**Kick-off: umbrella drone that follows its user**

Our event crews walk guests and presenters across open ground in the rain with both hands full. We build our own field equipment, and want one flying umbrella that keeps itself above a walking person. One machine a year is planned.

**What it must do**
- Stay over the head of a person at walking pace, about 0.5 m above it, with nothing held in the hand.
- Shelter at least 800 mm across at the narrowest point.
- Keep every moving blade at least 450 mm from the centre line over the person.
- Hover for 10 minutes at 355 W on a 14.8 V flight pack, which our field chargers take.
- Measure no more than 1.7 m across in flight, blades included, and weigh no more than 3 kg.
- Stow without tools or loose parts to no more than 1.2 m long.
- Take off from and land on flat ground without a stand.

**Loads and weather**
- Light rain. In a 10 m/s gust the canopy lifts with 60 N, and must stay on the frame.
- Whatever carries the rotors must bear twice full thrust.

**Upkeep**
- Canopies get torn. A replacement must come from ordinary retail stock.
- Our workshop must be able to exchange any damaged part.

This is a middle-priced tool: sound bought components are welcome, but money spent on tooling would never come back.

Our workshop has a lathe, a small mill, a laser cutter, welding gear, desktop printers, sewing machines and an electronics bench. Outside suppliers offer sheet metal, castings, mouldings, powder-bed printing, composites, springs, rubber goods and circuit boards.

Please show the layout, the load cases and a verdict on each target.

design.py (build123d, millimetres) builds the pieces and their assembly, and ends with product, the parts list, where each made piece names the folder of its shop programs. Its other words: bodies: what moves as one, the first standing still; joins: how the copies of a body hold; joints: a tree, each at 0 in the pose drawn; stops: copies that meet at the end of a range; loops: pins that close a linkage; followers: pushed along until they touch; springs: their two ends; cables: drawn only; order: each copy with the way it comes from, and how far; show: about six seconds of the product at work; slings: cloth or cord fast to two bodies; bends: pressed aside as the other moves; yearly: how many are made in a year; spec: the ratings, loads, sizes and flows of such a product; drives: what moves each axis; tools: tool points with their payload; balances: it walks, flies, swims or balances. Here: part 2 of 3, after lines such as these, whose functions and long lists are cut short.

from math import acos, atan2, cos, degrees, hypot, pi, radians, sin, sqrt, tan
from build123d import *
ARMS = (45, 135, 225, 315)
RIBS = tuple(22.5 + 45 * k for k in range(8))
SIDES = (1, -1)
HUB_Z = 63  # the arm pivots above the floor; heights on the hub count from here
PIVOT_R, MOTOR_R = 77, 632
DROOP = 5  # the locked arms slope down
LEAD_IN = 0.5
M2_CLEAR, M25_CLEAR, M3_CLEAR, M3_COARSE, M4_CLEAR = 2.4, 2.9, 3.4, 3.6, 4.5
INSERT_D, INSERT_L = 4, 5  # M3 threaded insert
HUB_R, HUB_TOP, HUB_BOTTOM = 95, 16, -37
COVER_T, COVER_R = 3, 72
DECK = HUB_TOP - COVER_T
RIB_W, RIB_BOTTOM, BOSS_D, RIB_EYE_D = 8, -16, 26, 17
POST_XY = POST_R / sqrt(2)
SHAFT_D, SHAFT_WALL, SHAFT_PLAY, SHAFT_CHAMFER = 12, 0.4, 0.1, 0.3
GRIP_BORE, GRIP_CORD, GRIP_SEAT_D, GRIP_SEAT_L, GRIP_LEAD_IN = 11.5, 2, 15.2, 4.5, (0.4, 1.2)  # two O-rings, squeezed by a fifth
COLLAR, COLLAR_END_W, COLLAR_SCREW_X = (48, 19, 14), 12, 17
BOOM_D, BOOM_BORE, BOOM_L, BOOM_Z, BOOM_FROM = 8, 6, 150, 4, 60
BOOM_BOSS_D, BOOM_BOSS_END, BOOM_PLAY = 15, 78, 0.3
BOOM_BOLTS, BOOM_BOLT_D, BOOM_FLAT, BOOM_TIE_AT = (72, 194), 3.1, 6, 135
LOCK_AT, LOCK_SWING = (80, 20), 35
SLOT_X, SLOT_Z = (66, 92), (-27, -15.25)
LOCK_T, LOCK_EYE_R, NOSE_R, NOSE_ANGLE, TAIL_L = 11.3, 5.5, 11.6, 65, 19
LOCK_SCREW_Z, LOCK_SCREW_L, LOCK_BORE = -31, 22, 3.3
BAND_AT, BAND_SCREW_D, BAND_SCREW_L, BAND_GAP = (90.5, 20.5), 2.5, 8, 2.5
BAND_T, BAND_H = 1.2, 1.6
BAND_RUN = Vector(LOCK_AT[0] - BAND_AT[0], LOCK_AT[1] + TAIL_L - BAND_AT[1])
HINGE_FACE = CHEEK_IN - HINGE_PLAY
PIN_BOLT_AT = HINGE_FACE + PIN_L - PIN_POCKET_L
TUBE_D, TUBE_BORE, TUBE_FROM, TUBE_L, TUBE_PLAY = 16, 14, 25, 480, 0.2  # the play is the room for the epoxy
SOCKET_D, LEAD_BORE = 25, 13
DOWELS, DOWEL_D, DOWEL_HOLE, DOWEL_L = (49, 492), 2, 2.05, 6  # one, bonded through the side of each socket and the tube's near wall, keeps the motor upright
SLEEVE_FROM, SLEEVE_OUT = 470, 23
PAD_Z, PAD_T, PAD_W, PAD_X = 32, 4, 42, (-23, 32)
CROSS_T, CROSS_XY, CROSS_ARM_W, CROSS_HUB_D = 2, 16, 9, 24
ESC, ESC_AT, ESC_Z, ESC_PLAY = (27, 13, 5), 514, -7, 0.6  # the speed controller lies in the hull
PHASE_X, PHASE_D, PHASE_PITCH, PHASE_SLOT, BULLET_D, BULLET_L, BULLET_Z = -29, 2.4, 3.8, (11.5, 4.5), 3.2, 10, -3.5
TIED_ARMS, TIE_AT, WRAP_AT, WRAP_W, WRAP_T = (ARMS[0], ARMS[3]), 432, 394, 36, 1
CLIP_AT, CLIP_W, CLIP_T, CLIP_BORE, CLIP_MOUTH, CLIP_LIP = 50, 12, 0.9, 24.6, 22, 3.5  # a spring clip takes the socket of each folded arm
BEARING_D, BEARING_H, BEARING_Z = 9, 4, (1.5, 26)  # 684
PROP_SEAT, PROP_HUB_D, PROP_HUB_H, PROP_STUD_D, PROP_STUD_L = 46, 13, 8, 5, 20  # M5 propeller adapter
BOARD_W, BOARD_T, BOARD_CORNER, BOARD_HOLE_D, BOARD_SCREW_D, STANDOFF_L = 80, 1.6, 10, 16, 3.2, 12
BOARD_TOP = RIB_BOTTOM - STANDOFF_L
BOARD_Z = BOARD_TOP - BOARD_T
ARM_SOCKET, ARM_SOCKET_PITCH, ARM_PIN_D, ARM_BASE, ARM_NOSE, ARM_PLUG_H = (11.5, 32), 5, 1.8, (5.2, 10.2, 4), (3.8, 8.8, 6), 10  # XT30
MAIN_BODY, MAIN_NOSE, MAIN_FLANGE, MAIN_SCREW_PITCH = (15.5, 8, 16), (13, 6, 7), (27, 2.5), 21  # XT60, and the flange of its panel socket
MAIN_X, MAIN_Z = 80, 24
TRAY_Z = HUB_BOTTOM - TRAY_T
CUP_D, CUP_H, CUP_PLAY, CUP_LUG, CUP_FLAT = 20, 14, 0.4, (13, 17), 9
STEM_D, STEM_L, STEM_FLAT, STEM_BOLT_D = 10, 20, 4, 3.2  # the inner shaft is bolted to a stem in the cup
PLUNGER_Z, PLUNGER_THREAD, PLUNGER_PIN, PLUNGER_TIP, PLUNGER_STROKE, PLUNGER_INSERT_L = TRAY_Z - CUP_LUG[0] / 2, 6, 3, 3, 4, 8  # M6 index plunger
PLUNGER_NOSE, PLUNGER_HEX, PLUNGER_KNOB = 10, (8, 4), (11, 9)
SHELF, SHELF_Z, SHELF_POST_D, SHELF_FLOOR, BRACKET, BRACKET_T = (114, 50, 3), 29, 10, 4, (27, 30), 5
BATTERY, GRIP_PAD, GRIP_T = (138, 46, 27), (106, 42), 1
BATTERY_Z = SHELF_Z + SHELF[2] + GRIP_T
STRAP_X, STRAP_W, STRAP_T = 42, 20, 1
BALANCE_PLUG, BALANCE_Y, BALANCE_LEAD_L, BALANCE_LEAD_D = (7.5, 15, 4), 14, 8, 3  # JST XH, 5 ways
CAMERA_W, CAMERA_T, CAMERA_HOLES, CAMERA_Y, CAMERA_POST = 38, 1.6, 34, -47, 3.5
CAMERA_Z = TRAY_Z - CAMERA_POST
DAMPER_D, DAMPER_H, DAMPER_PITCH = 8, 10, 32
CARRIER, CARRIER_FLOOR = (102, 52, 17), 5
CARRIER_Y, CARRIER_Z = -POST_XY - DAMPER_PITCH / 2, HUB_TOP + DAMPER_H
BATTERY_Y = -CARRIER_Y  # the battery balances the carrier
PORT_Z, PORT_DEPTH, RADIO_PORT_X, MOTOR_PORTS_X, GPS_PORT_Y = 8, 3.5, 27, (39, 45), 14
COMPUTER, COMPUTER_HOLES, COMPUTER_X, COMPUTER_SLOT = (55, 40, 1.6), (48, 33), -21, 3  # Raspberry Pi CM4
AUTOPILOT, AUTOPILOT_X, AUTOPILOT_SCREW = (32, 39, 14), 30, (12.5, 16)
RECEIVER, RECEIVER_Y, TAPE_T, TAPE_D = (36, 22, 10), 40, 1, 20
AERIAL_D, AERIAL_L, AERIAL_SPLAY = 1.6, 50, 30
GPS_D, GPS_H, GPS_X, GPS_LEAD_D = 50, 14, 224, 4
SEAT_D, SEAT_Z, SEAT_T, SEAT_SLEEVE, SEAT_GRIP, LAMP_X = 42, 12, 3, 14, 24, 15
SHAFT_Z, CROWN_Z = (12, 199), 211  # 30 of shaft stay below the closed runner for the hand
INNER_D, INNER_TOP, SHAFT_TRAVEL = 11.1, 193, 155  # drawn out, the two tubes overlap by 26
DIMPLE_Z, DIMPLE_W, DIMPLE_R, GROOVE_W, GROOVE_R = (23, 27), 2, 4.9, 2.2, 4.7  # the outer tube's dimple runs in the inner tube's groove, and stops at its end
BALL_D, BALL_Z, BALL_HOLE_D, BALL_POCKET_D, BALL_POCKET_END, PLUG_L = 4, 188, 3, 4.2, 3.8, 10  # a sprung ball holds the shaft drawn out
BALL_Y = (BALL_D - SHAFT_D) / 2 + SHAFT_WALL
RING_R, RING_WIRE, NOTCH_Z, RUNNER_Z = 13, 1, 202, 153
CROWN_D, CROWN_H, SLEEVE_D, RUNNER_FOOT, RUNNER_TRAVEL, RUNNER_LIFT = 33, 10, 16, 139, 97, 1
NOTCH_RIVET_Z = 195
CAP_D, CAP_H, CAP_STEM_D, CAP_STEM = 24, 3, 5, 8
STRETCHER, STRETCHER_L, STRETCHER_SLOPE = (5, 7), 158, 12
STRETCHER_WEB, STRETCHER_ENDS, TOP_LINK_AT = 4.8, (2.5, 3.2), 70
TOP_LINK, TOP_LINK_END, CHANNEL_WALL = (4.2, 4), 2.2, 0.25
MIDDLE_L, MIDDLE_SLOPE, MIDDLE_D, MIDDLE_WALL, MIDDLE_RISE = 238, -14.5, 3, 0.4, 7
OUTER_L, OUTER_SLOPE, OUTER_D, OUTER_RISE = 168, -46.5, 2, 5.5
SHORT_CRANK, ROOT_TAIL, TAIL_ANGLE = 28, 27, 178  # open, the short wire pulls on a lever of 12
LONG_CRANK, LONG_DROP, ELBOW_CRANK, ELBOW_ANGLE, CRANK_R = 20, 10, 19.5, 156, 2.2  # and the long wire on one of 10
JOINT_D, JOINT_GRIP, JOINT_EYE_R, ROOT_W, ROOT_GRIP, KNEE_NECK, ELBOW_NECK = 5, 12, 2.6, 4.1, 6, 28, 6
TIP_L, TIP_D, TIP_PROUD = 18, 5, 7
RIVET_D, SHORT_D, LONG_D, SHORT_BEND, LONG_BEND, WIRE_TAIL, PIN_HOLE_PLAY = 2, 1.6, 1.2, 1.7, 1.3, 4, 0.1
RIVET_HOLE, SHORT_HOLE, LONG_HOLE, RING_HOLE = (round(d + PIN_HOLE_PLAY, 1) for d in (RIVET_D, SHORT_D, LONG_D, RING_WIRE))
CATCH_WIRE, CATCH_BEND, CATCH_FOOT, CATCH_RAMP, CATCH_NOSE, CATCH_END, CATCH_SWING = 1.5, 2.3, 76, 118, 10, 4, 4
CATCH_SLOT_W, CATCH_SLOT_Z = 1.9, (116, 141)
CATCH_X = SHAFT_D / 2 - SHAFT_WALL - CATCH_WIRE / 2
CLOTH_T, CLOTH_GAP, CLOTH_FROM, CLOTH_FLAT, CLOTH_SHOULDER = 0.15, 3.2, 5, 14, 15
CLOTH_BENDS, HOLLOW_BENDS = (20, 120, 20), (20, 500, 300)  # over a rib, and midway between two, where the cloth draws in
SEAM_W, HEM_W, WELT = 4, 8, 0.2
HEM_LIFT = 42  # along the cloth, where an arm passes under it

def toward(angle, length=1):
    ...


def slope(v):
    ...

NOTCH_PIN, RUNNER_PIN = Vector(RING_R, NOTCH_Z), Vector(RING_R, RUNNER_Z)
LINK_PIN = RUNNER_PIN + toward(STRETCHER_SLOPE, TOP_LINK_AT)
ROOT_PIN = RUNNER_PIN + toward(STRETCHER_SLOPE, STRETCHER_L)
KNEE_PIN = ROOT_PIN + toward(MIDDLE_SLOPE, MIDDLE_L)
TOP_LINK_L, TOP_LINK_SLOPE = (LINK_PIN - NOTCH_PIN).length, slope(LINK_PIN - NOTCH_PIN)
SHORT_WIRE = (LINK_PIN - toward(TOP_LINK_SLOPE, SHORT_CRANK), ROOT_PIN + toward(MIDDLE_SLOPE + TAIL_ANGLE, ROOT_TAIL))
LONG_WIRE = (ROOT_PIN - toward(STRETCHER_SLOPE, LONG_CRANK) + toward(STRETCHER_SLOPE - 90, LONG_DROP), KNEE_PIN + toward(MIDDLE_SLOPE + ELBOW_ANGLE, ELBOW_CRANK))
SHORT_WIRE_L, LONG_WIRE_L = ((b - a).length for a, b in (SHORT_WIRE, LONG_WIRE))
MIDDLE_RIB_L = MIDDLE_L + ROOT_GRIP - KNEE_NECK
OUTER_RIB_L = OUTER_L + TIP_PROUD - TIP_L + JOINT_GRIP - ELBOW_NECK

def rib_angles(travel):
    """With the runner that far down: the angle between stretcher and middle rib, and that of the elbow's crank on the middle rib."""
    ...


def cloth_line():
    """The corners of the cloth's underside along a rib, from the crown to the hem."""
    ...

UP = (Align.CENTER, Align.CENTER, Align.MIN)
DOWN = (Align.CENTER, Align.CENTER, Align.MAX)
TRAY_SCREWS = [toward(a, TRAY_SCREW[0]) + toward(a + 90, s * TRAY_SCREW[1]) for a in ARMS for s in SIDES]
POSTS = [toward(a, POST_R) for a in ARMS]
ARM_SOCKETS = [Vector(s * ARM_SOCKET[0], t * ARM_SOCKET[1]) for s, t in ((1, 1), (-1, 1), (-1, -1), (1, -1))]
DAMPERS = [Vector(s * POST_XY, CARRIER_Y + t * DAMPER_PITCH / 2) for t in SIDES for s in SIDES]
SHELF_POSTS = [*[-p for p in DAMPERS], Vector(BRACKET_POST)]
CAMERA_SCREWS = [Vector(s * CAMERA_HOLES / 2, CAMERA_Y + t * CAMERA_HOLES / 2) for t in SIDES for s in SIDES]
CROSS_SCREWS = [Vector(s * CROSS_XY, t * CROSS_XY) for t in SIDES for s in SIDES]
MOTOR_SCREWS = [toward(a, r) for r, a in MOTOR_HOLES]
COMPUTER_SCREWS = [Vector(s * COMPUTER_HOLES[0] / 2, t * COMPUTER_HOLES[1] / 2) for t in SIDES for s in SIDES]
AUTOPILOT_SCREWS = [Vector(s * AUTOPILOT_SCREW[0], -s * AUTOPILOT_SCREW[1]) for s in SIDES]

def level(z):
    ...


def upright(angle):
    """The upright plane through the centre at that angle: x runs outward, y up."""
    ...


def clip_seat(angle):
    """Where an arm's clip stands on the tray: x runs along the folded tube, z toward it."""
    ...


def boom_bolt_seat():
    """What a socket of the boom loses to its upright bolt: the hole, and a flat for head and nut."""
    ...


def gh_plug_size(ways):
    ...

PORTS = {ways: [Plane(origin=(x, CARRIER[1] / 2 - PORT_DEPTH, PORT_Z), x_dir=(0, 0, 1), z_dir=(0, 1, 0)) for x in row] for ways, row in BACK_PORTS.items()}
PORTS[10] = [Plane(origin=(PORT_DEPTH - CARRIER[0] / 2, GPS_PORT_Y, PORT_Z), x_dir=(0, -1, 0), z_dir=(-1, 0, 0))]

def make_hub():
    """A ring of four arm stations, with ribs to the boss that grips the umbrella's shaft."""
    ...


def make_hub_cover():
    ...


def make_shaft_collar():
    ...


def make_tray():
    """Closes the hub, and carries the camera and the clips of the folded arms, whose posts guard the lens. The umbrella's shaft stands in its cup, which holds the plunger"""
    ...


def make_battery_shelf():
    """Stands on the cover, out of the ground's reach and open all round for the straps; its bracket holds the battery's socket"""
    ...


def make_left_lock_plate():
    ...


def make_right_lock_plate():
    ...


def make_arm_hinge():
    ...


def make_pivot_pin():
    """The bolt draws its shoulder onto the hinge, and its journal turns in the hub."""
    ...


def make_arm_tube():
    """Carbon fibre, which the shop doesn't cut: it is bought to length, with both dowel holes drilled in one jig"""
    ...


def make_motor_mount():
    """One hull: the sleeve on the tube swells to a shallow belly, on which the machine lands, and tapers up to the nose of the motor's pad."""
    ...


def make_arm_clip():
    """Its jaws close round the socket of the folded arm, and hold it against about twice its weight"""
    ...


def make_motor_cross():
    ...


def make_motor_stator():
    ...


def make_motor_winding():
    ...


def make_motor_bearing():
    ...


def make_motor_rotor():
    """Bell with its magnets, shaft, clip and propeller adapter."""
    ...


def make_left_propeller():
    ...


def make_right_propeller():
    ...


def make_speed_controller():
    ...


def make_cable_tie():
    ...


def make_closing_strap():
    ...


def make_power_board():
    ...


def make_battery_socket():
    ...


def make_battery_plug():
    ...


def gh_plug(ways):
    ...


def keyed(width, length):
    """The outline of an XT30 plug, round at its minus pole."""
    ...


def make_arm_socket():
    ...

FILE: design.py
def make_arm_plug():
    with BuildPart() as plug:
        extrude(keyed(*ARM_BASE[:2]), ARM_PLUG_H)
        extrude(keyed(ARM_NOSE[0] - 0.04, ARM_NOSE[1] - 0.04), ARM_NOSE[2], mode=Mode.SUBTRACT)
    return plug.part


def make_battery():
    with BuildPart() as pack:
        Box(*BATTERY, align=UP)
        fillet(pack.edges(), 2)
    return pack.part


def make_balance_plug():
    """On the pack's short balance lead, for the charger; in flight it is free."""
    with BuildPart() as plug:
        Box(*BALANCE_PLUG, align=(Align.MIN, Align.CENTER, Align.CENTER))
        with Locations(Plane.YZ.offset(BALANCE_PLUG[0])), GridLocations(2.5, 0, 5, 1):
            Box(1, 1, 4, align=DOWN, mode=Mode.SUBTRACT)
    return plug.part


def make_grip_pad():
    with BuildPart() as pad:
        with BuildSketch():
            RectangleRounded(*GRIP_PAD, 5)
            with GridLocations(2 * POST_XY, DAMPER_PITCH, 2, 2):
                Circle(3.3, mode=Mode.SUBTRACT)
        extrude(amount=GRIP_T)
    return pad.part


def make_battery_strap():
    height = BATTERY_Z + BATTERY[2] - SHELF_Z
    with BuildPart() as strap:
        with BuildSketch(Plane.YZ):
            for grow, mode in ((STRAP_T, Mode.ADD), (0, Mode.SUBTRACT)):
                with Locations((0, height / 2)):
                    RectangleRounded(BATTERY[1] + 2 * grow, height + 2 * grow, 0.1 + grow, mode=mode)
        extrude(amount=STRAP_W / 2, both=True)
    return strap.part


def make_depth_camera():
    with BuildPart() as camera:
        with BuildSketch():
            RectangleRounded(CAMERA_W, CAMERA_W, 1.5)
            with GridLocations(CAMERA_HOLES, CAMERA_HOLES, 2, 2):
                Circle(M2_CLEAR / 2, mode=Mode.SUBTRACT)
        extrude(amount=-CAMERA_T)
        with Locations(level(-CAMERA_T)):
            Box(13, 13, 3, align=DOWN)
            Cylinder(5.5, 8, align=DOWN)  # lens
            with Locations((0, 11)):
                Box(9, 5, 1.5, align=DOWN)  # infrared emitter
        with Locations((0, 0, -CAMERA_T - 8)):
            Cylinder(3, 1, align=UP, mode=Mode.SUBTRACT)
        with Locations((0, 3 - CAMERA_W / 2)):  # sockets of the ribbon and the supply
            Box(20, 6, 3, align=UP)
        with Locations((CAMERA_W / 2 - 3, 0)):
            Box(6, 8, 4, align=UP)
    return camera.part


def make_controller_carrier():
    with BuildPart() as carrier:
        Box(*CARRIER, align=UP)
        fillet(carrier.edges().filter_by(Axis.Z), 2)
        with Locations(level(CARRIER[2])):
            with Locations((COMPUTER_X, 0)):  # slot of the computer module
                Box(COMPUTER[0] + 0.6, COMPUTER[1] + 0.6, COMPUTER_SLOT, align=DOWN, mode=Mode.SUBTRACT)
                with Locations(*COMPUTER_SCREWS):
                    Hole(1.25, COMPUTER_SLOT + 6)
            with Locations((AUTOPILOT_X, 0)), Locations(*AUTOPILOT_SCREWS):
                Hole(1, 8)
            with GridLocations(2 * POST_XY, DAMPER_PITCH, 2, 2):
                CounterBoreHole(M3_CLEAR / 2, 3.1, CARRIER[2] - CARRIER_FLOOR)
        for ways, ports in PORTS.items():  # JST GH sockets
            with Locations(*ports):
                Box(*gh_plug_size(ways), PORT_DEPTH, align=UP, mode=Mode.SUBTRACT)
        with Locations((0, -CARRIER[1] / 2, PORT_Z)):  # sockets of the camera's ribbon and supply, and two service sockets
            Box(20, 2 * PORT_DEPTH, 3, mode=Mode.SUBTRACT)
            with Locations((16, 0), (-20, 0), (-34, 0)):
                Box(8, 2 * PORT_DEPTH, 4, mode=Mode.SUBTRACT)
    return carrier.part


def make_computer_module():
    with BuildPart() as module:
        with BuildSketch():
            RectangleRounded(*COMPUTER[:2], 3.5)
            with Locations(*COMPUTER_SCREWS):
                Circle(M25_CLEAR / 2, mode=Mode.SUBTRACT)
        extrude(amount=COMPUTER[2])
        with Locations(level(COMPUTER[2])):
            Box(15, 15, 2, align=UP)  # processor
            with Locations((16, 0), (-16, 0)):
                Box(10, 14, 1, align=UP)  # memory and radio
    return module.part


def make_heat_sink():
    with BuildPart() as sink:
        Box(25, 25, 2, align=UP)
        with GridLocations(4, 0, 7, 1):
            Box(1, 25, 10, align=UP)
    return sink.part


def make_flight_controller():
    with BuildPart() as unit:
        Box(*AUTOPILOT, align=UP)
        fillet(unit.edges().filter_by(Axis.Z), 2)
        chamfer(unit.edges().group_by(Axis.Z)[-1], 1)
        with Locations(level(AUTOPILOT[2])), Locations(*AUTOPILOT_SCREWS):
            CounterBoreHole(M2_CLEAR / 2, 2.1, 2)
    return unit.part


def make_radio_receiver():
    with BuildPart() as receiver:
        Box(*RECEIVER, align=UP)
        fillet(receiver.edges().filter_by(Axis.Z), 2)
        for s in SIDES:  # aerials
            with Locations(Plane(origin=(s * 10, RECEIVER[1] / 2 - 2, RECEIVER[2] / 2), z_dir=toward(90 - s * AERIAL_SPLAY) + Vector(0, 0, 0.1))):
                Cylinder(AERIAL_D / 2, AERIAL_L, align=UP)
    return receiver.part


def make_foam_tape():
    with BuildPart() as tape:
        Cylinder(TAPE_D / 2, TAPE_T, align=UP)
        Hole(TAPE_D / 4)
    return tape.part


def make_boom():
    with BuildPart() as boom:
        Cylinder(BOOM_D / 2, BOOM_L, align=UP)
        Hole(BOOM_BORE / 2)
        with Locations(*[(0, 0, at - BOOM_FROM) for at in BOOM_BOLTS]):
            Cylinder(BOOM_BOLT_D / 2, 2 * BOOM_D, rotation=(0, 90, 0), mode=Mode.SUBTRACT)
    return boom.part


def make_boom_tie():
    """Holds the satellite receiver's lead beside the boom"""
    with BuildPart() as tie:
        with BuildSketch(Plane.YZ):
            for grow, mode in ((1, Mode.ADD), (0, Mode.SUBTRACT)):
                with Locations((-GPS_LEAD_D / 2, 0)):
                    SlotCenterToCenter(GPS_LEAD_D, BOOM_D + 2 * grow, mode=mode)
            with Locations((0, -BOOM_D / 2 - 2.2)):
                Rectangle(4, 4)
        extrude(amount=1.25, both=True)
    return tie.part


def make_gps_seat():
    """On the end of the boom, which runs along x at z = 0"""
    end, top = GPS_X - BOOM_FROM - BOOM_L, SEAT_Z - BOOM_Z
    with BuildPart() as seat:
        with Locations(level(top)):
            Cylinder(SEAT_D / 2, SEAT_T, align=DOWN)
            with Locations((-LAMP_X, 0)):
                Cylinder(4.5, 7, align=DOWN)
        with BuildSketch(Plane.YZ.offset(-6)):
            Circle(SEAT_SLEEVE / 2)
        extrude(amount=6 + end + SEAT_GRIP)
        with Locations(Location((end + SEAT_GRIP, 0, 0), (0, 90, 0))):
            CounterSinkHole((BOOM_D + BOOM_PLAY) / 2, BOOM_D / 2 + LEAD_IN, SEAT_GRIP, 90)
            Hole(BOOM_BORE / 2, SEAT_GRIP + end)
        with Locations((GPS_X - BOOM_BOLTS[1], 0)):
            add(boom_bolt_seat(), mode=Mode.SUBTRACT)
        with Locations((-LAMP_X, 0, top)):
            CounterBoreHole(2.6, 3, 5)
    return seat.part


def make_gps_unit():
    with BuildPart() as puck:
        Cylinder(GPS_D / 2, GPS_H, align=UP)
        fillet(puck.edges().group_by(Axis.Z)[-1], 5)
        with Locations((-14, 0, GPS_H)):
            Cylinder(3, 1, align=UP)  # safety switch
    return puck.part


def make_status_lamp():
    with BuildPart() as lamp:
        Cylinder(2.5, 8.6, align=UP)
        fillet(lamp.edges().group_by(Axis.Z)[-1], 2.4)
        Cylinder(2.9, 1, align=UP)
        Box(3, 0.5, 4, align=DOWN)
    return lamp.part


# ---------------------------------------------------------------- the umbrella's lock
def make_plunger_body():
    with BuildPart() as body:
        with BuildSketch():
            RegularPolygon(PLUNGER_HEX[0] / 2, 6, major_radius=False)
        extrude(amount=PLUNGER_HEX[1])
        Cylinder(PLUNGER_THREAD / 2, PLUNGER_NOSE, align=DOWN)
        Hole(PLUNGER_PIN / 2 + 0.02)
    return body.part


def make_plunger_pin():
    """Its spring keeps it in the shaft's hole; the knob draws it out."""
    with BuildPart() as pin:
        with Locations(level(PLUNGER_HEX[1])):
            Cylinder(PLUNGER_KNOB[0] / 2, PLUNGER_KNOB[1], align=UP)
            Cylinder(PLUNGER_PIN / 2, PLUNGER_HEX[1] + CUP_LUG[1] - PLUNGER_TIP, align=DOWN)
        chamfer(pin.edges().group_by(Axis.Z)[0], 0.3)
        fillet(pin.edges().group_by(Axis.Z)[-1], 1.5)
        with Locations(level(PLUNGER_HEX[1] + 3.5)):  # waist for the fingers
            Torus(PLUNGER_KNOB[0] / 2 + 1, 2.5, mode=Mode.SUBTRACT)
    return pin.part


# ---------------------------------------------------------------- umbrella
def make_shaft():
    """The outer tube of the telescopic shaft, on which the runner slides."""
    lock = HUB_Z + PLUNGER_Z - SHAFT_Z[0]
    with BuildPart() as shaft:
        Cylinder(SHAFT_D / 2, SHAFT_Z[1] - SHAFT_Z[0], align=UP)
        chamfer(shaft.edges().filter_by(GeomType.CIRCLE), SHAFT_CHAMFER)
        Hole(SHAFT_D / 2 - SHAFT_WALL)
        with Locations((-DIMPLE_R, 0, DIMPLE_Z[0] - SHAFT_Z[0])):
            Box(SHAFT_D / 2 - SHAFT_WALL / 2 - DIMPLE_R, DIMPLE_W, DIMPLE_Z[1] - DIMPLE_Z[0], align=(Align.MAX, Align.CENTER, Align.MIN))
        with BuildSketch(Plane.YZ):  # slot of the catch
            with Locations((0, sum(CATCH_SLOT_Z) / 2 - SHAFT_Z[0])):
                SlotOverall(CATCH_SLOT_Z[1] - CATCH_SLOT_Z[0], CATCH_SLOT_W, rotation=90)
        extrude(amount=SHAFT_D, mode=Mode.SUBTRACT)
        with BuildSketch(Plane.YZ):  # two notches pass the stem's bolt
            SlotCenterToCenter(2 * lock, M3_COARSE, rotation=90)
        extrude(amount=SHAFT_D, both=True, mode=Mode.SUBTRACT)
        with Locations((0, 0, NOTCH_RIVET_Z - SHAFT_Z[0])):
            Cylinder(RIVET_HOLE / 2, 2 * SHAFT_D, rotation=(90, 0, 0), mode=Mode.SUBTRACT)
        with Locations((0, 0, BALL_Z - SHAFT_TRAVEL - SHAFT_Z[0])):  # the ball drops in here when the shaft is drawn out
            Cylinder(BALL_HOLE_D / 2, SHAFT_D, rotation=(90, 0, 0), align=UP, mode=Mode.SUBTRACT)
        with Locations((0, 0, lock)):  # the plunger's hole holds the umbrella down in flight
            Cylinder(PLUNGER_PIN / 2 + 0.1, SHAFT_D, rotation=(-90, 0, 0), align=UP, mode=Mode.SUBTRACT)
    return shaft.part


def make_inner_shaft():
    """Stays in the hub. Its groove keeps the panels over the arms and ends the outer tube's travel, and its slot passes the catch"""
    lock, groove_l = HUB_Z + PLUNGER_Z - SHAFT_Z[0], DIMPLE_Z[1] + SHAFT_TRAVEL - DIMPLE_Z[0] + 1
    with BuildPart() as shaft:
        Cylinder(INNER_D / 2, INNER_TOP - SHAFT_Z[0], align=UP)
        Hole(INNER_D / 2 - SHAFT_WALL)
        with Locations((-GROOVE_R, 0, DIMPLE_Z[1] + SHAFT_TRAVEL - SHAFT_Z[0])):  # rolled groove
            with Locations((SHAFT_WALL, 0, SHAFT_WALL)):
                Box(INNER_D / 2 - GROOVE_R + 0.1, GROOVE_W + 2 * SHAFT_WALL, groove_l + 2 * SHAFT_WALL, align=(Align.MAX, Align.CENTER, Align.MAX))
            Box(INNER_D, GROOVE_W, groove_l, align=(Align.MAX, Align.CENTER, Align.MAX), mode=Mode.SUBTRACT)
        with Locations((0, 0, CATCH_FOOT - 2 - SHAFT_Z[0])):
            Box(INNER_D, CATCH_SLOT_W, INNER_TOP, align=(Align.MIN, Align.CENTER, Align.MIN), mode=Mode.SUBTRACT)
        with Locations((0, 0, BALL_Z - SHAFT_Z[0])):
            Cylinder(BALL_POCKET_D / 2, INNER_D, rotation=(90, 0, 0), align=UP, mode=Mode.SUBTRACT)
        with Locations((0, 0, lock)):
            Cylinder(STEM_BOLT_D / 2, 2 * INNER_D, rotation=(0, 90, 0), mode=Mode.SUBTRACT)
            Cylinder(PLUNGER_PIN / 2 + 0.1, INNER_D, rotation=(-90, 0, 0), align=UP, mode=Mode.SUBTRACT)
    return shaft.part


def make_shaft_plug():
    """In the top of the inner shaft; it holds the ball and its spring"""
    with BuildPart() as plug:
        Cylinder(INNER_D / 2 - SHAFT_WALL, PLUG_L, align=DOWN)
        with Locations((CATCH_END - 0.5, 0)):
            Box(INNER_D, CATCH_SLOT_W, PLUG_L, align=(Align.MIN, Align.CENTER, Align.MAX), mode=Mode.SUBTRACT)
        with Locations((0, BALL_POCKET_END, BALL_Z - INNER_TOP)):
            Cylinder(BALL_POCKET_D / 2, INNER_D, rotation=(90, 0, 0), align=UP, mode=Mode.SUBTRACT)
    return plug.part


def make_shaft_ball():
    with BuildPart() as ball:
        Sphere(BALL_D / 2)
    return ball.part


def make_shaft_spring():
    """Wire 0.5, 3.6 across, 8 long when free; it presses the ball with about 10 N"""
    with BuildPart() as spring:
        Cylinder(1.8, BALL_POCKET_END - BALL_Y - sqrt(BALL_D**2 / 4 - 1.3**2), align=UP)
        Hole(1.3)
    return spring.part


def catch_line():
    """The corners of the catch's wire, and the radius at each bend: a strut from its foot, spot-welded inside the outer tube, to the nose under the runner."""
    under = RUNNER_FOOT - CATCH_WIRE / 2
    return [Vector(x, 0, z) for x, z in ((CATCH_X, CATCH_FOOT), (CATCH_X, CATCH_RAMP), (CATCH_NOSE, under), (CATCH_END, under))], CATCH_BEND


def wire(corners, radius, d):
    with BuildPart() as part:
        with BuildLine() as line:
            FilletPolyline(*corners, radius=radius)
        with BuildSketch(Plane(origin=corners[0], z_dir=corners[1] - corners[0])):
            Circle(d / 2)
        sweep(path=line.line)
    return part.part


def make_runner_catch():
    return wire(*catch_line(), CATCH_WIRE)


def crown(slot):
    """The slotted wheel that takes eight links, with the groove of their ring wire at z = 0."""
    with BuildPart() as wheel:
        with BuildSketch():
            Circle(CROWN_D / 2)
            with PolarLocations(SLEEVE_D / 2 + 0.2, len(RIBS), RIBS[0]):
                Rectangle(CROWN_D, slot + 0.3, align=(Align.MIN, Align.CENTER), mode=Mode.SUBTRACT)
        extrude(amount=CROWN_H / 2, both=True)
        with BuildSketch():
            Circle(CROWN_D)
            RegularPolygon(RING_R - RING_WIRE / 2, len(RIBS), major_radius=False, mode=Mode.SUBTRACT)
        extrude(amount=RING_WIRE / 2 + 0.1, both=True, mode=Mode.SUBTRACT)
    return wheel.part


def make_top_notch():
    foot, top = RUNNER_Z + RUNNER_LIFT + CROWN_H / 2 - NOTCH_Z, CROWN_Z - NOTCH_Z
    with BuildPart() as notch:
        add(crown(TOP_LINK[0]))
        with Locations((0, 0, top)):
            Cylinder(CAP_D / 2, top - CROWN_H / 2, align=DOWN)
            Cylinder(SLEEVE_D / 2, top - foot, align=DOWN)  # the runner stops against this sleeve, just past its catch
            Hole(CAP_STEM_D / 2, CAP_STEM + 2)
        with Locations(Location((0, 0, foot), (180, 0, 0))):
            CounterSinkHole(SHAFT_D / 2 + 0.02, SHAFT_D / 2 + 0.6, SHAFT_Z[1] - NOTCH_Z - foot, 90)
        with Locations((0, 0, NOTCH_RIVET_Z - NOTCH_Z)):
            Cylinder(RIVET_HOLE / 2, 2 * SLEEVE_D, rotation=(90, 0, 0), mode=Mode.SUBTRACT)
    return notch.part


def make_runner():
    foot = RUNNER_FOOT - RUNNER_Z
    with BuildPart() as runner:
        add(crown(STRETCHER[0]))
        with Locations((0, 0, foot)):
            Cylinder(SLEEVE_D / 2, CROWN_H / 2 - foot, align=UP)
            Cone(CATCH_NOSE + 1, SLEEVE_D / 2, 5, align=UP)  # grip, which rests on the catch
        with Locations(level(CROWN_H / 2)):
            CounterSinkHole(SHAFT_D / 2 + 0.15, SHAFT_D / 2 + 0.6, counter_sink_angle=90)
    return runner.part


def make_ring_wire():
    with BuildPart() as ring:
        with BuildSketch(Plane(origin=toward(RIBS[0], RING_R), z_dir=toward(RIBS[0] + 90))):
            Circle(RING_WIRE / 2)
        side = extrude(amount=RING_R * tan(pi / 8) + 0.15, both=True, mode=Mode.PRIVATE)
        with PolarLocations(0, len(RIBS)):
            add(side)
    return ring.part


def make_top_cap():
    with BuildPart() as cap:
        Cylinder(CAP_D / 2, CAP_H, align=UP)
        chamfer(cap.edges().group_by(Axis.Z)[-1], 1)
        Cylinder(CAP_STEM_D / 2, CAP_STEM, align=DOWN)
    return cap.part


STRETCHER_HOLES = ((0, 0, RING_HOLE), (TOP_LINK_AT, 0, RIVET_HOLE), (STRETCHER_L - LONG_CRANK, -LONG_DROP, LONG_HOLE), (STRETCHER_L, 0, RIVET_HOLE))
TOP_LINK_HOLES = ((0, RING_HOLE), (TOP_LINK_L - SHORT_CRANK, SHORT_HOLE), (TOP_LINK_L, RIVET_HOLE))


def make_stretcher():
    end, top = STRETCHER_L + STRETCHER_ENDS[1], STRETCHER[1] - STRETCHER_WEB
    with BuildPart() as stretcher:
        with BuildSketch(Plane.XZ):
            Polygon((-STRETCHER_ENDS[0], -STRETCHER_WEB), (end - STRETCHER_WEB, -STRETCHER_WEB), (end + top, top), (-STRETCHER_ENDS[0], top), align=None)
            with Locations((STRETCHER_L - LONG_CRANK, -LONG_DROP)):  # ear of the long wire
                Circle(CRANK_R)
                Polygon((-CRANK_R, 0), (CRANK_R, 0), (CRANK_R + 2, LONG_DROP), (-LONG_DROP, LONG_DROP), align=None)
            for x, z, d in STRETCHER_HOLES:
                with Locations((x, z)):
                    Circle(d / 2, mode=Mode.SUBTRACT)
        extrude(amount=STRETCHER[0] / 2, both=True)
        with Locations((0, 0, CHANNEL_WALL - STRETCHER_WEB)):
            Box(3 * STRETCHER_L, STRETCHER[0] - 2 * CHANNEL_WALL, STRETCHER[1], align=UP, mode=Mode.SUBTRACT)
        with Locations((0, 0, -STRETCHER_WEB)):  # the ear is two cheeks
            Box(3 * STRETCHER_L, STRETCHER[0] - 4 * CHANNEL_WALL, LONG_DROP, align=DOWN, mode=Mode.SUBTRACT)
    return stretcher.part


def make_top_link():
    with BuildPart() as link:
        with BuildSketch(Plane.XZ):
            with Locations((TOP_LINK_L / 2, 0)):
                Rectangle(TOP_LINK_L + 2 * TOP_LINK_END, TOP_LINK[1])
            for x, d in TOP_LINK_HOLES:
                with Locations((x, 0)):
                    Circle(d / 2, mode=Mode.SUBTRACT)
        extrude(amount=TOP_LINK[0] / 2, both=True)
        with Locations((0, 0, CHANNEL_WALL - TOP_LINK[1] / 2)):
            Box(3 * TOP_LINK_L, TOP_LINK[0] - 2 * CHANNEL_WALL, TOP_LINK[1], align=UP, mode=Mode.SUBTRACT)
    return link.part


def make_root_joint():
    """The middle rib's inner end: it turns in the stretcher, the short wire draws its tail, and its heel stops the closed rib."""
    gape, tail = radians(rib_angles(RUNNER_TRAVEL)[0]), toward(TAIL_ANGLE, ROOT_TAIL)
    heel = [(x, (STRETCHER_WEB - x * sin(gape)) / cos(gape)) for x in (JOINT_GRIP - 4, JOINT_GRIP)]
    with BuildPart() as joint:
        with BuildSketch(Plane.XZ):
            Polygon((2, 0), (2, MIDDLE_RISE), (-ROOT_GRIP - 2, MIDDLE_RISE), (tail.X, tail.Y + CRANK_R), (tail.X, tail.Y - CRANK_R), (0, -CRANK_R), align=None)
            Circle(JOINT_EYE_R)
            with Locations(tail):
                Circle(CRANK_R)
            Polygon(*heel, (JOINT_GRIP, MIDDLE_RISE), (JOINT_GRIP - 6, MIDDLE_RISE), align=None)
        extrude(amount=ROOT_W / 2, both=True)
        with Locations(Location((JOINT_GRIP, 0, MIDDLE_RISE), (0, 90, 0))):
            Cylinder(JOINT_D / 2, JOINT_GRIP + ROOT_GRIP + 2, align=DOWN)
            Cylinder(MIDDLE_D / 2, JOINT_GRIP + ROOT_GRIP, align=DOWN, mode=Mode.SUBTRACT)
        for p, d in ((Vector(), RIVET_HOLE), (tail, SHORT_HOLE)):
            with Locations((p.X, 0, p.Y)):
                Cylinder(d / 2, JOINT_D, rotation=(90, 0, 0), mode=Mode.SUBTRACT)
    return joint.part


def make_knee_joint():
    """The middle rib's outer end. Its ramp stops the elbow's crank just past the open position, well short of dead centre."""
    leaf, bottom, opened = STRETCHER[0] / 2 - 0.1, -2.9, rib_angles(-RUNNER_LIFT)[1]
    low, high = (toward(opened, length) + toward(opened + 90, CRANK_R) for length in (JOINT_GRIP, ELBOW_CRANK + 0.5))
    with BuildPart() as joint:
        with BuildSketch(Plane.XZ):
            Polygon((0, JOINT_EYE_R), low, high, (3 - KNEE_NECK, high.Y), (3 - KNEE_NECK, MIDDLE_RISE), (-KNEE_NECK - 8, MIDDLE_RISE), (4 - KNEE_NECK, bottom), (0, bottom), align=None)
            Circle(JOINT_EYE_R + 0.4)
            Circle(RIVET_HOLE / 2, mode=Mode.SUBTRACT)
        extrude(amount=leaf, both=True)
        with Locations((low.X - 1, 0.1, 0)):  # room for the elbow
            Box(KNEE_NECK, JOINT_D, KNEE_NECK, align=(Align.MIN, Align.MAX, Align.CENTER), mode=Mode.SUBTRACT)
        with Locations(Location((-KNEE_NECK - JOINT_GRIP, 0, MIDDLE_RISE), (0, 90, 0))):
            Cylinder(JOINT_D / 2, JOINT_GRIP + 3, align=UP)
            Cylinder(MIDDLE_D / 2, JOINT_GRIP, align=UP, mode=Mode.SUBTRACT)
    return joint.part


def make_elbow_joint():
    """The outer rib's inner end: it turns on the knee, and the long wire works its crank."""
    crank, leaf = toward(MIDDLE_SLOPE + ELBOW_ANGLE - OUTER_SLOPE, ELBOW_CRANK), STRETCHER[0] / 2 - 0.1
    with BuildPart() as joint:
        with BuildSketch(Plane.XZ.offset(0.1)):
            with Locations(crank / 2):
                SlotCenterToCenter(ELBOW_CRANK, 2 * CRANK_R, rotation=slope(crank))
            Polygon(crank * 0.7, (0, -2.5), (ELBOW_NECK + 4, OUTER_RISE - 1), (ELBOW_NECK + 4, OUTER_RISE), (0, OUTER_RISE), align=None)
            Circle(JOINT_EYE_R + 0.4)
            Circle(RIVET_HOLE / 2, mode=Mode.SUBTRACT)
            with Locations(crank):
                Circle(LONG_HOLE / 2, mode=Mode.SUBTRACT)
        extrude(amount=leaf)
        with Locations(Location((ELBOW_NECK + JOINT_GRIP, 0, OUTER_RISE), (0, 90, 0))):
            Cylinder(TOP_LINK[0] / 2, JOINT_GRIP + 2, align=DOWN)
            Cylinder(OUTER_D / 2, JOINT_GRIP, align=DOWN, mode=Mode.SUBTRACT)
    return joint.part


def make_middle_rib():
    with BuildPart() as rib:
        with BuildSketch(Plane.YZ):
            Circle(MIDDLE_D / 2)
            Circle(MIDDLE_D / 2 - MIDDLE_WALL, mode=Mode.SUBTRACT)
        extrude(amount=MIDDLE_RIB_L)
    return rib.part


def make_outer_rib():
    with BuildPart() as rib:
        with BuildSketch(Plane.YZ):
            Circle(OUTER_D / 2)
        extrude(amount=OUTER_RIB_L)
    return rib.part

def make_rib_tip():
    with BuildPart() as tip:
        Cylinder(TIP_D / 2, TIP_L, align=UP)
        fillet(tip.edges().group_by(Axis.Z)[-1], 2)
        Cylinder(OUTER_D / 2, JOINT_GRIP, align=UP, mode=Mode.SUBTRACT)
        with Locations((0, 0, JOINT_GRIP + 2)):  # eye for the thread
            Cylinder(0.6, 2 * TIP_D, rotation=(90, 0, 0), mode=Mode.SUBTRACT)
    return tip.part


def link_line(length, beside, first, second):
    """The corners of a wire link that runs beside its pieces and hooks through each of them."""
    return [Vector(x, y) for x, y in ((WIRE_TAIL, first), (0, first), (0, beside), (length, beside), (length, second), (length - WIRE_TAIL, second))]


SHORT_HOOK, LONG_HOOK = TOP_LINK[0] / 2 + SHORT_BEND - 0.25, STRETCHER[0] / 2 + LONG_BEND - 0.25
SHORT_LINE = link_line(SHORT_WIRE_L, SHORT_HOOK, -SHORT_HOOK, -SHORT_HOOK)
LONG_LINE = link_line(LONG_WIRE_L, -LONG_HOOK, LONG_HOOK, LONG_BEND)


def make_short_wire():
    return wire(SHORT_LINE, SHORT_BEND, SHORT_D)


def make_long_wire():
    return wire(LONG_LINE, LONG_BEND, LONG_D)


def cloth_section(plane, line, radii, grow=0):
    """The cloth cut along a line, thickened on both sides by grow."""
    with BuildSketch() as section:
        with BuildLine():
            FilletPolyline(*[p - Vector(0, grow) for p in line], radius=radii)
            offset(amount=CLOTH_T + 2 * grow, side=Side.LEFT, closed=True)
        make_face()
    return plane * section.sketch


def panel(lift):
    """One eighth of the cover as sewn: hollow between two ribs, with a felled seam at each side and a turned hem."""
    line = cloth_line()
    middle = [Vector(p.X * cos(pi / 8), p.Y) for p in line]
    hem, way, half = middle[-1], (middle[-1] - middle[-2]).normalized(), line[-1].X * sin(pi / 8)
    skirt = Plane(origin=(hem.X, 0, hem.Y), x_dir=(way.X, 0, way.Y), z_dir=(-way.Y, 0, way.X))
    edge = [(0, -half + TIP_L), (-lift, 0), (0, half - TIP_L)]
    with BuildPart() as cloth:
        loft([cloth_section(upright(-RIBS[0]), line, CLOTH_BENDS), cloth_section(upright(0), middle, HOLLOW_BENDS), cloth_section(upright(RIBS[0]), line, CLOTH_BENDS)])
        if lift:
            with BuildSketch(skirt):
                Polygon(*edge, (5, half), (5, -half), align=None)
            extrude(amount=2, both=True, mode=Mode.SUBTRACT)
        with BuildSketch(skirt.offset(CLOTH_T / 2)):
            Polygon(*[(x - 0.5, y) for x, y in edge], *[(x - HEM_W, y) for x, y in reversed(edge)], align=None)
        extrude(amount=CLOTH_T / 2 + WELT, both=True)
        seam = [line[1] + (line[2] - line[1]).normalized() * SEAM_W, *line[2:-1], line[-1] - (line[-1] - line[-2]).normalized()]
        for s in SIDES:
            extrude(cloth_section(upright(s * RIBS[0]), seam, CLOTH_BENDS[1:], WELT).moved(Pos(0, -s * CLOTH_T)), SEAM_W, dir=(0, -s, 0))
    return cloth.part


def make_plain_panel():
    return panel(0)


def make_arm_panel():
    return panel(HEM_LIFT)


# ---------------------------------------------------------------- standard parts
def cap_screw(d, length, head_d, head_h, key):
    with BuildPart() as screw:
        Cylinder(head_d / 2, head_h, align=UP)
        chamfer(screw.edges().group_by(Axis.Z)[-1], d / 10)
        Cylinder(d / 2, length, align=DOWN)
        with BuildSketch(level(head_h)):
            RegularPolygon(key / 2, 6, major_radius=False)
        extrude(amount=-head_h / 2, mode=Mode.SUBTRACT)
    return screw.part


def round_screw(d, length, head_d, head_h):
    with BuildPart() as screw:
        Cylinder(head_d / 2, head_h, align=UP)
        fillet(screw.edges().group_by(Axis.Z)[-1], head_h / 2)
        Cylinder(d / 2, length, align=DOWN)
    return screw.part


def lock_nut(d, flats, hex_h, height):
    with BuildPart() as nut:
        with BuildSketch():
            RegularPolygon(flats / 2, 6, major_radius=False)
        extrude(amount=hex_h)
        Cylinder(0.47 * flats, height, align=UP)
        Hole(d / 2)
    return nut.part


def bush(bore, d, height, align=UP):
    with BuildPart() as part:
        Cylinder(d / 2, height, align=align)
        Hole(bore / 2)
    return part.part


def dowel():
    with BuildPart() as part:
        Cylinder(DOWEL_D / 2, DOWEL_L, align=UP)
        chamfer(part.edges().filter_by(GeomType.CIRCLE), 0.2)
    return part.part


def rivet(grip):
    with BuildPart() as part:
        Cylinder(RIVET_D / 2, grip, align=DOWN)
        Cone(1.75, 0.6, 1.2, align=UP)
        with Locations((0, 0, -grip)):
            Cone(0.6, 1.75, 1.2, align=DOWN)
    return part.part


def make_standoff():
    with BuildPart() as standoff:
        with BuildSketch():
            RegularPolygon(2.75, 6, major_radius=False)
        extrude(amount=STANDOFF_L)
        Cylinder(1.5, INSERT_L, align=DOWN)
        with Locations(level(STANDOFF_L)):
            Hole(1.5, 7)
    return standoff.part


def make_damper():
    with BuildPart() as damper:
        Cylinder(DAMPER_D / 2, DAMPER_H, align=UP)
        Cylinder(1.5, COVER_T + INSERT_L, align=DOWN)
        with Locations(level(DAMPER_H)):
            Hole(1.5, 4)
    return damper.part


def make_phase_plug():
    """A mated pair of bullet plugs, as a sleeve on its lead"""
    with BuildPart() as plug:
        Cylinder(BULLET_D / 2, BULLET_L, align=DOWN)
        chamfer(plug.edges().filter_by(GeomType.CIRCLE), 0.2)
        Hole(PHASE_D / 2)
    return plug.part


def make_grip_ring():
    with BuildPart() as ring:
        Torus((GRIP_BORE + GRIP_CORD) / 2, GRIP_CORD / 2)
    return ring.part


def make_band():
    with BuildPart() as band:
        with BuildSketch():
            with Locations((BAND_RUN.length / 2, 0)):
                SlotCenterToCenter(BAND_RUN.length, BAND_SCREW_D + 2 * BAND_T)
                SlotCenterToCenter(BAND_RUN.length, BAND_SCREW_D, mode=Mode.SUBTRACT)
        extrude(amount=BAND_H)
    return band.part


# ---------------------------------------------------------------- places
FLIP = Rot(180, 0, 0)


def on_hub(p=Vector(), z=0):
    return Pos(p.X, p.Y, HUB_Z + z)


def station(a):
    return on_hub() * Rot(0, 0, a)


def on_hinge(a):
    return station(a) * Pos(PIVOT_R, 0, 0)


def on_tube(a, length):
    return on_hinge(a) * Rot(0, DROOP, 0) * Pos(length, 0, 0)


def on_pad(a, p=Vector(), z=0):
    return Rot(0, 0, a) * Pos(MOTOR_R + p.X, p.Y, PAD_Z + z)


def on_motor(a, z=0):
    return on_pad(a, z=CROSS_T + z)


def on_cheek(a, side, at, z):
    return station(a) * Pos(at[0], side * at[1], z)


def sideways(side, y):
    """A place that far to one side, with its z axis pointing out."""
    return Location((0, side * y, 0), (-90 * side, 0, 0))


def on_rib(a, p, angle=0):
    return Rot(0, 0, a) * Pos(p.X, 0, p.Y) * Rot(0, -angle, 0)


def on_carrier(x, z):
    return on_hub(Vector(x, CARRIER_Y), CARRIER_Z + z)


CHEEKS = [(a, s) for a in ARMS for s in SIDES]
TAIL_AT = (LOCK_AT[0], LOCK_AT[1] + TAIL_L)
BAND_Z = HUB_BOTTOM - BAND_GAP
GPS_AT = Vector(-GPS_X, 0)
MAIN_AT = on_hub() * Plane.YZ.offset(MAIN_X).location * Pos(0, MAIN_Z)
PLUNGER_AT = on_hub(z=PLUNGER_Z) * sideways(1, CUP_LUG[1])
STEM_BOLT_AT = on_hub(z=PLUNGER_Z) * Rot(0, 0, -90)
BALANCE_AT = on_hub(Vector(BATTERY[0] / 2 + BALANCE_LEAD_L, BATTERY_Y + BALANCE_Y), BATTERY_Z + BATTERY[2] / 2)

if __name__ == "__main__":
    hinge, pin, tube, mount, clip, cross = make_arm_hinge(), make_pivot_pin(), make_arm_tube(), make_motor_mount(), make_arm_clip(), make_motor_cross()
    stator, winding, bearing, rotor, esc, tie = make_motor_stator(), make_motor_winding(), make_motor_bearing(), make_motor_rotor(), make_speed_controller(), make_cable_tie()
    left_prop, right_prop, left_lock, right_lock, band = make_left_propeller(), make_right_propeller(), make_left_lock_plate(), make_right_lock_plate(), make_band()
    stretcher, top_link, root, knee, elbow = make_stretcher(), make_top_link(), make_root_joint(), make_knee_joint(), make_elbow_joint()
    middle_rib, outer_rib, tip, short_wire, long_wire = make_middle_rib(), make_outer_rib(), make_rib_tip(), make_short_wire(), make_long_wire()
    plain_panel, arm_panel, ring, strap, tape, standoff, damper = make_plain_panel(), make_arm_panel(), make_ring_wire(), make_battery_strap(), make_foam_tape(), make_standoff(), make_damper()
    m2x16, m25x6, m3x8, m3x12, m3x18 = cap_screw(2, 16, 3.8, 2, 1.5), cap_screw(2.5, 6, 4.5, 2.5, 2), cap_screw(3, 8, 5.5, 3, 2.5), cap_screw(3, 12, 5.5, 3, 2.5), cap_screw(3, 18, 5.5, 3, 2.5)
    m4x70, lock_screw, band_screw = cap_screw(4, 70, 7, 4, 3), cap_screw(3, LOCK_SCREW_L, 5.5, 3, 2.5), cap_screw(BAND_SCREW_D, BAND_SCREW_L, 4.5, 2.5, 2)
    motor_screw, board_screw, small_screw = round_screw(3, 6, 5.7, 1.65), round_screw(3, 8, 5.7, 1.65), round_screw(2.2, 6.5, 4.2, 1.8)
    tray_screw, collar_screw = round_screw(2.9, 9.5, 5.5, 2.4), round_screw(2.9, 25, 5.5, 2.4)
    m3_nut, m4_nut, m5_nut, washer = lock_nut(3, 5.5, 2.4, 4), lock_nut(4, 7, 3.2, 5), lock_nut(5, 8, 4.7, 6.2), bush(5.3, 10, 1)
    insert, rib_rivet, grip_ring, arm_socket, arm_plug = bush(3, INSERT_D, INSERT_L, DOWN), rivet(STRETCHER[0]), make_grip_ring(), make_arm_socket(), make_arm_plug()
    tube_dowel, phase_plug, signal_plug, supply_plug = dowel(), make_phase_plug(), gh_plug(2), gh_plug(6)
    assembly = Compound(children=[
        on_hub() * make_hub(),  # Hub-1
        *[on_hub(z=DECK - GRIP_SEAT_L + k * GRIP_CORD / 2) * grip_ring for k in (1, 3)],  # Grip ring
        on_hub(z=DECK) * make_hub_cover(),  # Hub cover-1
        on_hub(z=HUB_TOP) * make_shaft_collar(),  # Shaft collar-1
        on_hub(z=TRAY_Z) * make_tray(),  # Tray-1
        *[on_hub(p, DECK) * insert for p in DAMPERS + SHELF_POSTS],  # Insert
        *[on_hub(p, RIB_BOTTOM) * FLIP * insert for p in POSTS],  # Insert
        PLUNGER_AT * bush(PLUNGER_THREAD, PLUNGER_THREAD + 1, PLUNGER_INSERT_L, DOWN),  # Plunger insert-1
        PLUNGER_AT * make_plunger_body(),  # Plunger body-1
        PLUNGER_AT * make_plunger_pin(),  # Plunger pin-1
        STEM_BOLT_AT * sideways(1, CUP_FLAT) * cap_screw(3, 25, 5.5, 3, 2.5),  # Stem bolt-1
        STEM_BOLT_AT * sideways(-1, CUP_FLAT) * m3_nut,  # Stem nut-1
        *[on_hub() * clip_seat(a) * clip for a in ARMS],  # Arm clip
        *[on_hub() * clip_seat(a) * Pos(0, 0, CLIP_T) * small_screw for a in ARMS],  # Clip screw
        *[on_hub(p, CARRIER_Z + CARRIER_FLOOR) * m3x8 for p in DAMPERS],  # Frame screw
        *[on_hub(p, BOARD_Z) * FLIP * board_screw for p in POSTS],  # Board screw
        *[on_hub(Vector(s * COLLAR_SCREW_X, 0), HUB_TOP + COLLAR[2]) * collar_screw for s in SIDES],  # Collar screw
        *[on_hub(p, TRAY_Z) * FLIP * tray_screw for p in TRAY_SCREWS],  # Tray screw
        *[on_cheek(a, 1, LOCK_AT, SLOT_Z[0]) * left_lock for a in ARMS],  # Left lock plate
        *[on_cheek(a, -1, LOCK_AT, SLOT_Z[0]) * right_lock for a in ARMS],  # Right lock plate
        *[on_cheek(a, s, LOCK_AT, LOCK_SCREW_Z) * FLIP * lock_screw for a, s in CHEEKS],  # Lock screw
        *[on_cheek(a, s, at, BAND_Z) * FLIP * band_screw for at in (BAND_AT, TAIL_AT) for a, s in CHEEKS],  # Band screw
        *[on_cheek(a, s, BAND_AT, BAND_Z) * Rot(0, 0, s * slope(BAND_RUN)) * band for a, s in CHEEKS],  # Band
        *[on_hinge(a) * hinge for a in ARMS],  # Arm hinge
        *[on_hinge(a) * sideways(s, HINGE_FACE) * pin for a, s in CHEEKS],  # Pivot pin
        *[on_hinge(a) * sideways(1, PIN_BOLT_AT) * m4x70 for a in ARMS],  # Pivot bolt
        *[on_hinge(a) * sideways(-1, PIN_BOLT_AT) * m4_nut for a in ARMS],  # Pivot nut
        *[on_tube(a, TUBE_FROM) * tube for a in ARMS],  # Arm tube
        *[on_tube(a, at) * sideways(1, d / 2 - DOWEL_L) * tube_dowel for a in ARMS for at, d in zip(DOWELS, (SOCKET_D, SLEEVE_OUT))],  # Tube dowel
        *[on_tube(a, TIE_AT) * tie for a in TIED_ARMS],  # Cable tie
        on_tube(ARMS[1], WRAP_AT) * make_closing_strap(),  # Closing strap-1
        *[on_pad(a) * mount for a in ARMS],  # Motor mount
        *[on_tube(a, ESC_AT + ESC[0] / 2) * Pos(0, 0, ESC_Z) * esc for a in ARMS],  # Speed controller
        *[on_pad(a, Vector(PHASE_X, k * PHASE_PITCH), BULLET_Z) * phase_plug for a in ARMS for k in (-1, 0, 1)],  # Phase plug
        *[on_pad(a) * cross for a in ARMS],  # Motor cross
        *[on_pad(a, p) * FLIP * motor_screw for a in ARMS for p in MOTOR_SCREWS],  # Motor screw
        *[on_pad(a, p, CROSS_T) * m3x12 for a in ARMS for p in CROSS_SCREWS],  # Pad screw
        *[on_pad(a, p, -PAD_T) * FLIP * m3_nut for a in ARMS for p in CROSS_SCREWS],  # Pad nut
        *[on_motor(a) * stator for a in ARMS],  # Motor stator
        *[on_motor(a) * winding for a in ARMS],  # Motor winding
        *[on_motor(a, z) * bearing for a in ARMS for z in BEARING_Z],  # Motor bearing
        *[on_motor(a) * Rot(0, 0, -a) * rotor for a in ARMS],  # Motor rotor
        *[on_motor(a, PROP_SEAT) * left_prop for a in ARMS[1::2]],  # Left propeller
        *[on_motor(a, PROP_SEAT) * right_prop for a in ARMS[::2]],  # Right propeller
        *[on_motor(a, PROP_SEAT + PROP_HUB_H) * washer for a in ARMS],  # Propeller washer
        *[on_motor(a, PROP_SEAT + PROP_HUB_H + 1) * m5_nut for a in ARMS],  # Propeller nut
        *[on_hub(p, RIB_BOTTOM) * FLIP * standoff for p in POSTS],  # Standoff
        on_hub(z=BOARD_Z) * make_power_board(),  # Power board-1
        MAIN_AT * make_battery_socket(),  # Battery socket-1
        *[MAIN_AT * Pos(s * MAIN_SCREW_PITCH / 2, 0, MAIN_FLANGE[1]) * small_screw for s in SIDES],  # Socket screw
        MAIN_AT * Pos(0, 0, MAIN_FLANGE[1]) * make_battery_plug(),  # Battery plug-1
        *[on_hub(p, BOARD_TOP) * Rot(0, 0, 180 * (p.Y < 0)) * arm_socket for p in ARM_SOCKETS],  # Arm socket
        *[on_hub(p, BOARD_TOP + ARM_BASE[2]) * Rot(0, 0, 180 * (p.Y < 0)) * arm_plug for p in ARM_SOCKETS],  # Arm plug
        on_hub(z=HUB_TOP) * make_battery_shelf(),  # Battery shelf-1
        *[on_hub(p, HUB_TOP + SHELF_FLOOR) * m3x12 for p in SHELF_POSTS],  # Shelf screw
        on_hub(Vector(0, BATTERY_Y), BATTERY_Z - GRIP_T) * make_grip_pad(),  # Grip pad-1
        on_hub(Vector(0, BATTERY_Y), BATTERY_Z) * make_battery(),  # Battery-1
        BALANCE_AT * make_balance_plug(),  # Balance plug-1
        *[on_hub(Vector(s * STRAP_X, BATTERY_Y), SHELF_Z) * strap for s in SIDES],  # Battery strap
        on_hub(Vector(0, CAMERA_Y), CAMERA_Z) * make_depth_camera(),  # Depth camera-1
        *[on_hub(p, CAMERA_Z - CAMERA_T) * FLIP * small_screw for p in CAMERA_SCREWS],  # Camera screw
        *[on_hub(p, HUB_TOP) * damper for p in DAMPERS],  # Damper
        on_carrier(0, 0) * make_controller_carrier(),  # Controller carrier-1
        *[on_carrier(0, 0) * port.location * signal_plug for port in PORTS[2]],  # Signal plug
        *[on_carrier(0, 0) * port.location * supply_plug for port in PORTS[6]],  # Supply plug
        on_carrier(0, 0) * PORTS[3][0].location * gh_plug(3),  # Radio plug-1
        on_carrier(0, 0) * PORTS[10][0].location * gh_plug(10),  # GPS plug-1
        on_carrier(COMPUTER_X, CARRIER[2] - COMPUTER_SLOT) * make_computer_module(),  # Computer module-1
        on_carrier(COMPUTER_X, CARRIER[2] - COMPUTER_SLOT + COMPUTER[2] + 2) * make_heat_sink(),  # Heat sink-1
        *[on_carrier(COMPUTER_X, CARRIER[2] - COMPUTER_SLOT + COMPUTER[2]) * Pos(p) * m25x6 for p in COMPUTER_SCREWS],  # Computer screw
        on_carrier(AUTOPILOT_X, CARRIER[2]) * make_flight_controller(),  # Flight controller-1
        *[on_carrier(AUTOPILOT_X, CARRIER[2] + AUTOPILOT[2] - 2) * Pos(p) * m2x16 for p in AUTOPILOT_SCREWS],  # Controller screw
        on_hub(Vector(0, RECEIVER_Y), HUB_TOP) * tape,  # Foam tape-1
        on_hub(Vector(0, RECEIVER_Y), HUB_TOP + TAPE_T) * make_radio_receiver(),  # Radio receiver-1
        on_hub(Vector(-BOOM_FROM, 0), BOOM_Z) * Rot(0, -90, 0) * make_boom(),  # Boom-1
        *[on_hub(Vector(-at, 0), BOOM_Z + BOOM_FLAT) * m3x18 for at in BOOM_BOLTS],  # Boom bolt
        *[on_hub(Vector(-at, 0), BOOM_Z - BOOM_FLAT) * FLIP * m3_nut for at in BOOM_BOLTS],  # Boom nut
        on_hub(Vector(-BOOM_TIE_AT, 0), BOOM_Z) * make_boom_tie(),  # Boom tie-1
        on_hub(GPS_AT, BOOM_Z) * make_gps_seat(),  # GPS seat-1
        on_hub(GPS_AT, SEAT_Z) * tape,  # Foam tape-2
        on_hub(GPS_AT, SEAT_Z + TAPE_T) * make_gps_unit(),  # GPS unit-1
        on_hub(GPS_AT - Vector(LAMP_X, 0), SEAT_Z - 4) * FLIP * make_status_lamp(),  # Status lamp-1
        Pos(0, 0, SHAFT_Z[0]) * make_shaft(),  # Shaft-1
        Pos(0, 0, SHAFT_Z[0]) * make_inner_shaft(),  # Inner shaft-1
        Pos(0, 0, INNER_TOP) * make_shaft_plug(),  # Shaft plug-1
        Pos(0, BALL_Y, BALL_Z) * make_shaft_ball(),  # Shaft ball-1
        Location((0, BALL_POCKET_END, BALL_Z), (90, 0, 0)) * make_shaft_spring(),  # Shaft spring-1
        Pos(0, 0, 0) * make_runner_catch(),  # Runner catch-1
        Pos(0, 0, RUNNER_Z) * make_runner(),  # Runner-1
        Pos(0, 0, NOTCH_Z) * make_top_notch(),  # Top notch-1
        Pos(0, 0, NOTCH_RIVET_Z) * sideways(1, SLEEVE_D / 2) * rivet(SLEEVE_D),  # Notch rivet-1
        Pos(0, 0, CROWN_Z + CLOTH_T) * make_top_cap(),  # Top cap-1
        *[Pos(0, 0, z) * ring for z in (NOTCH_Z, RUNNER_Z)],  # Ring wire
        *[on_rib(a, NOTCH_PIN, TOP_LINK_SLOPE) * FLIP * top_link for a in RIBS],  # Top link
        *[on_rib(a, RUNNER_PIN, STRETCHER_SLOPE) * stretcher for a in RIBS],  # Stretcher
        *[on_rib(a, ROOT_PIN, MIDDLE_SLOPE) * root for a in RIBS],  # Root joint
        *[on_rib(a, ROOT_PIN, MIDDLE_SLOPE) * Pos(-ROOT_GRIP, 0, MIDDLE_RISE) * middle_rib for a in RIBS],  # Middle rib
        *[on_rib(a, KNEE_PIN, MIDDLE_SLOPE) * knee for a in RIBS],  # Knee joint
        *[on_rib(a, KNEE_PIN, OUTER_SLOPE) * elbow for a in RIBS],  # Elbow joint
        *[on_rib(a, KNEE_PIN, OUTER_SLOPE) * Pos(ELBOW_NECK, 0, OUTER_RISE) * outer_rib for a in RIBS],  # Outer rib
        *[on_rib(a, KNEE_PIN, OUTER_SLOPE) * Location((OUTER_L + TIP_PROUD - TIP_L, 0, OUTER_RISE), (0, 90, 0)) * tip for a in RIBS],  # Rib tip
        *[on_rib(a, p) * sideways(1, STRETCHER[0] / 2) * rib_rivet for a in RIBS for p in (LINK_PIN, ROOT_PIN, KNEE_PIN)],  # Rib rivet
        *[on_rib(a, SHORT_WIRE[0], slope(SHORT_WIRE[1] - SHORT_WIRE[0])) * short_wire for a in RIBS],  # Short wire
        *[on_rib(a, LONG_WIRE[0], slope(LONG_WIRE[1] - LONG_WIRE[0])) * long_wire for a in RIBS],  # Long wire
        *[Rot(0, 0, a - 45) * plain_panel for a in ARMS],  # Plain panel
        *[Rot(0, 0, a) * arm_panel for a in ARMS],  # Arm panel
    ])


# ---------------------------------------------------------------- the product
def xyz(place, p=(0, 0, 0)):
    return [round(v, 4) for v in (place * Pos(p)).position]


def named(piece, k, each=1):
    """The copies of a piece that belong to the k-th arm or rib."""
    return [f"{piece}-{each * (k - 1) + i + 1}" for i in range(each)]


def every(piece, count):
    return named(piece, 1, count)


def way(angle, rise=0):
    return [round(v, 5) for v in (*tuple(toward(angle, cos(radians(rise))))[:2], sin(radians(rise)))]


def lead(d, finish, *corners):
    """A cable through corners (body, place), each rounded to three and a half diameters."""
    points = [Vector(p) for _, p in corners]
    runs = [(b - a).normalized() for a, b in zip(points, points[1:])]
    through = [(corners[0][0], points[0], runs[0])]
    for (body, _), p, a, b in zip(corners[1:], points[1:], runs, runs[1:]):
        turn, r = radians(a.get_angle(b)), max(3.5 * d, 4)
        if turn < 0.2:
            through.append((body, p, (a + b).normalized()))
        else:
            middle = p + (b - a).normalized() * r * (1 / cos(turn / 2) - 1)
            through += [(body, p - a * r * tan(turn / 2), a), (body, middle, (a + b).normalized()), (body, p + b * r * tan(turn / 2), b)]
    through.append((corners[-1][0], points[-1], runs[-1]))
    return {"d": d, "finish": finish, "through": [[body, [round(v, 2) for v in p], [round(v, 3) for v in t]] for body, p, t in through]}


def in_hub(*points):
    return [("frame", xyz(on_hub(), p)) for p in points]
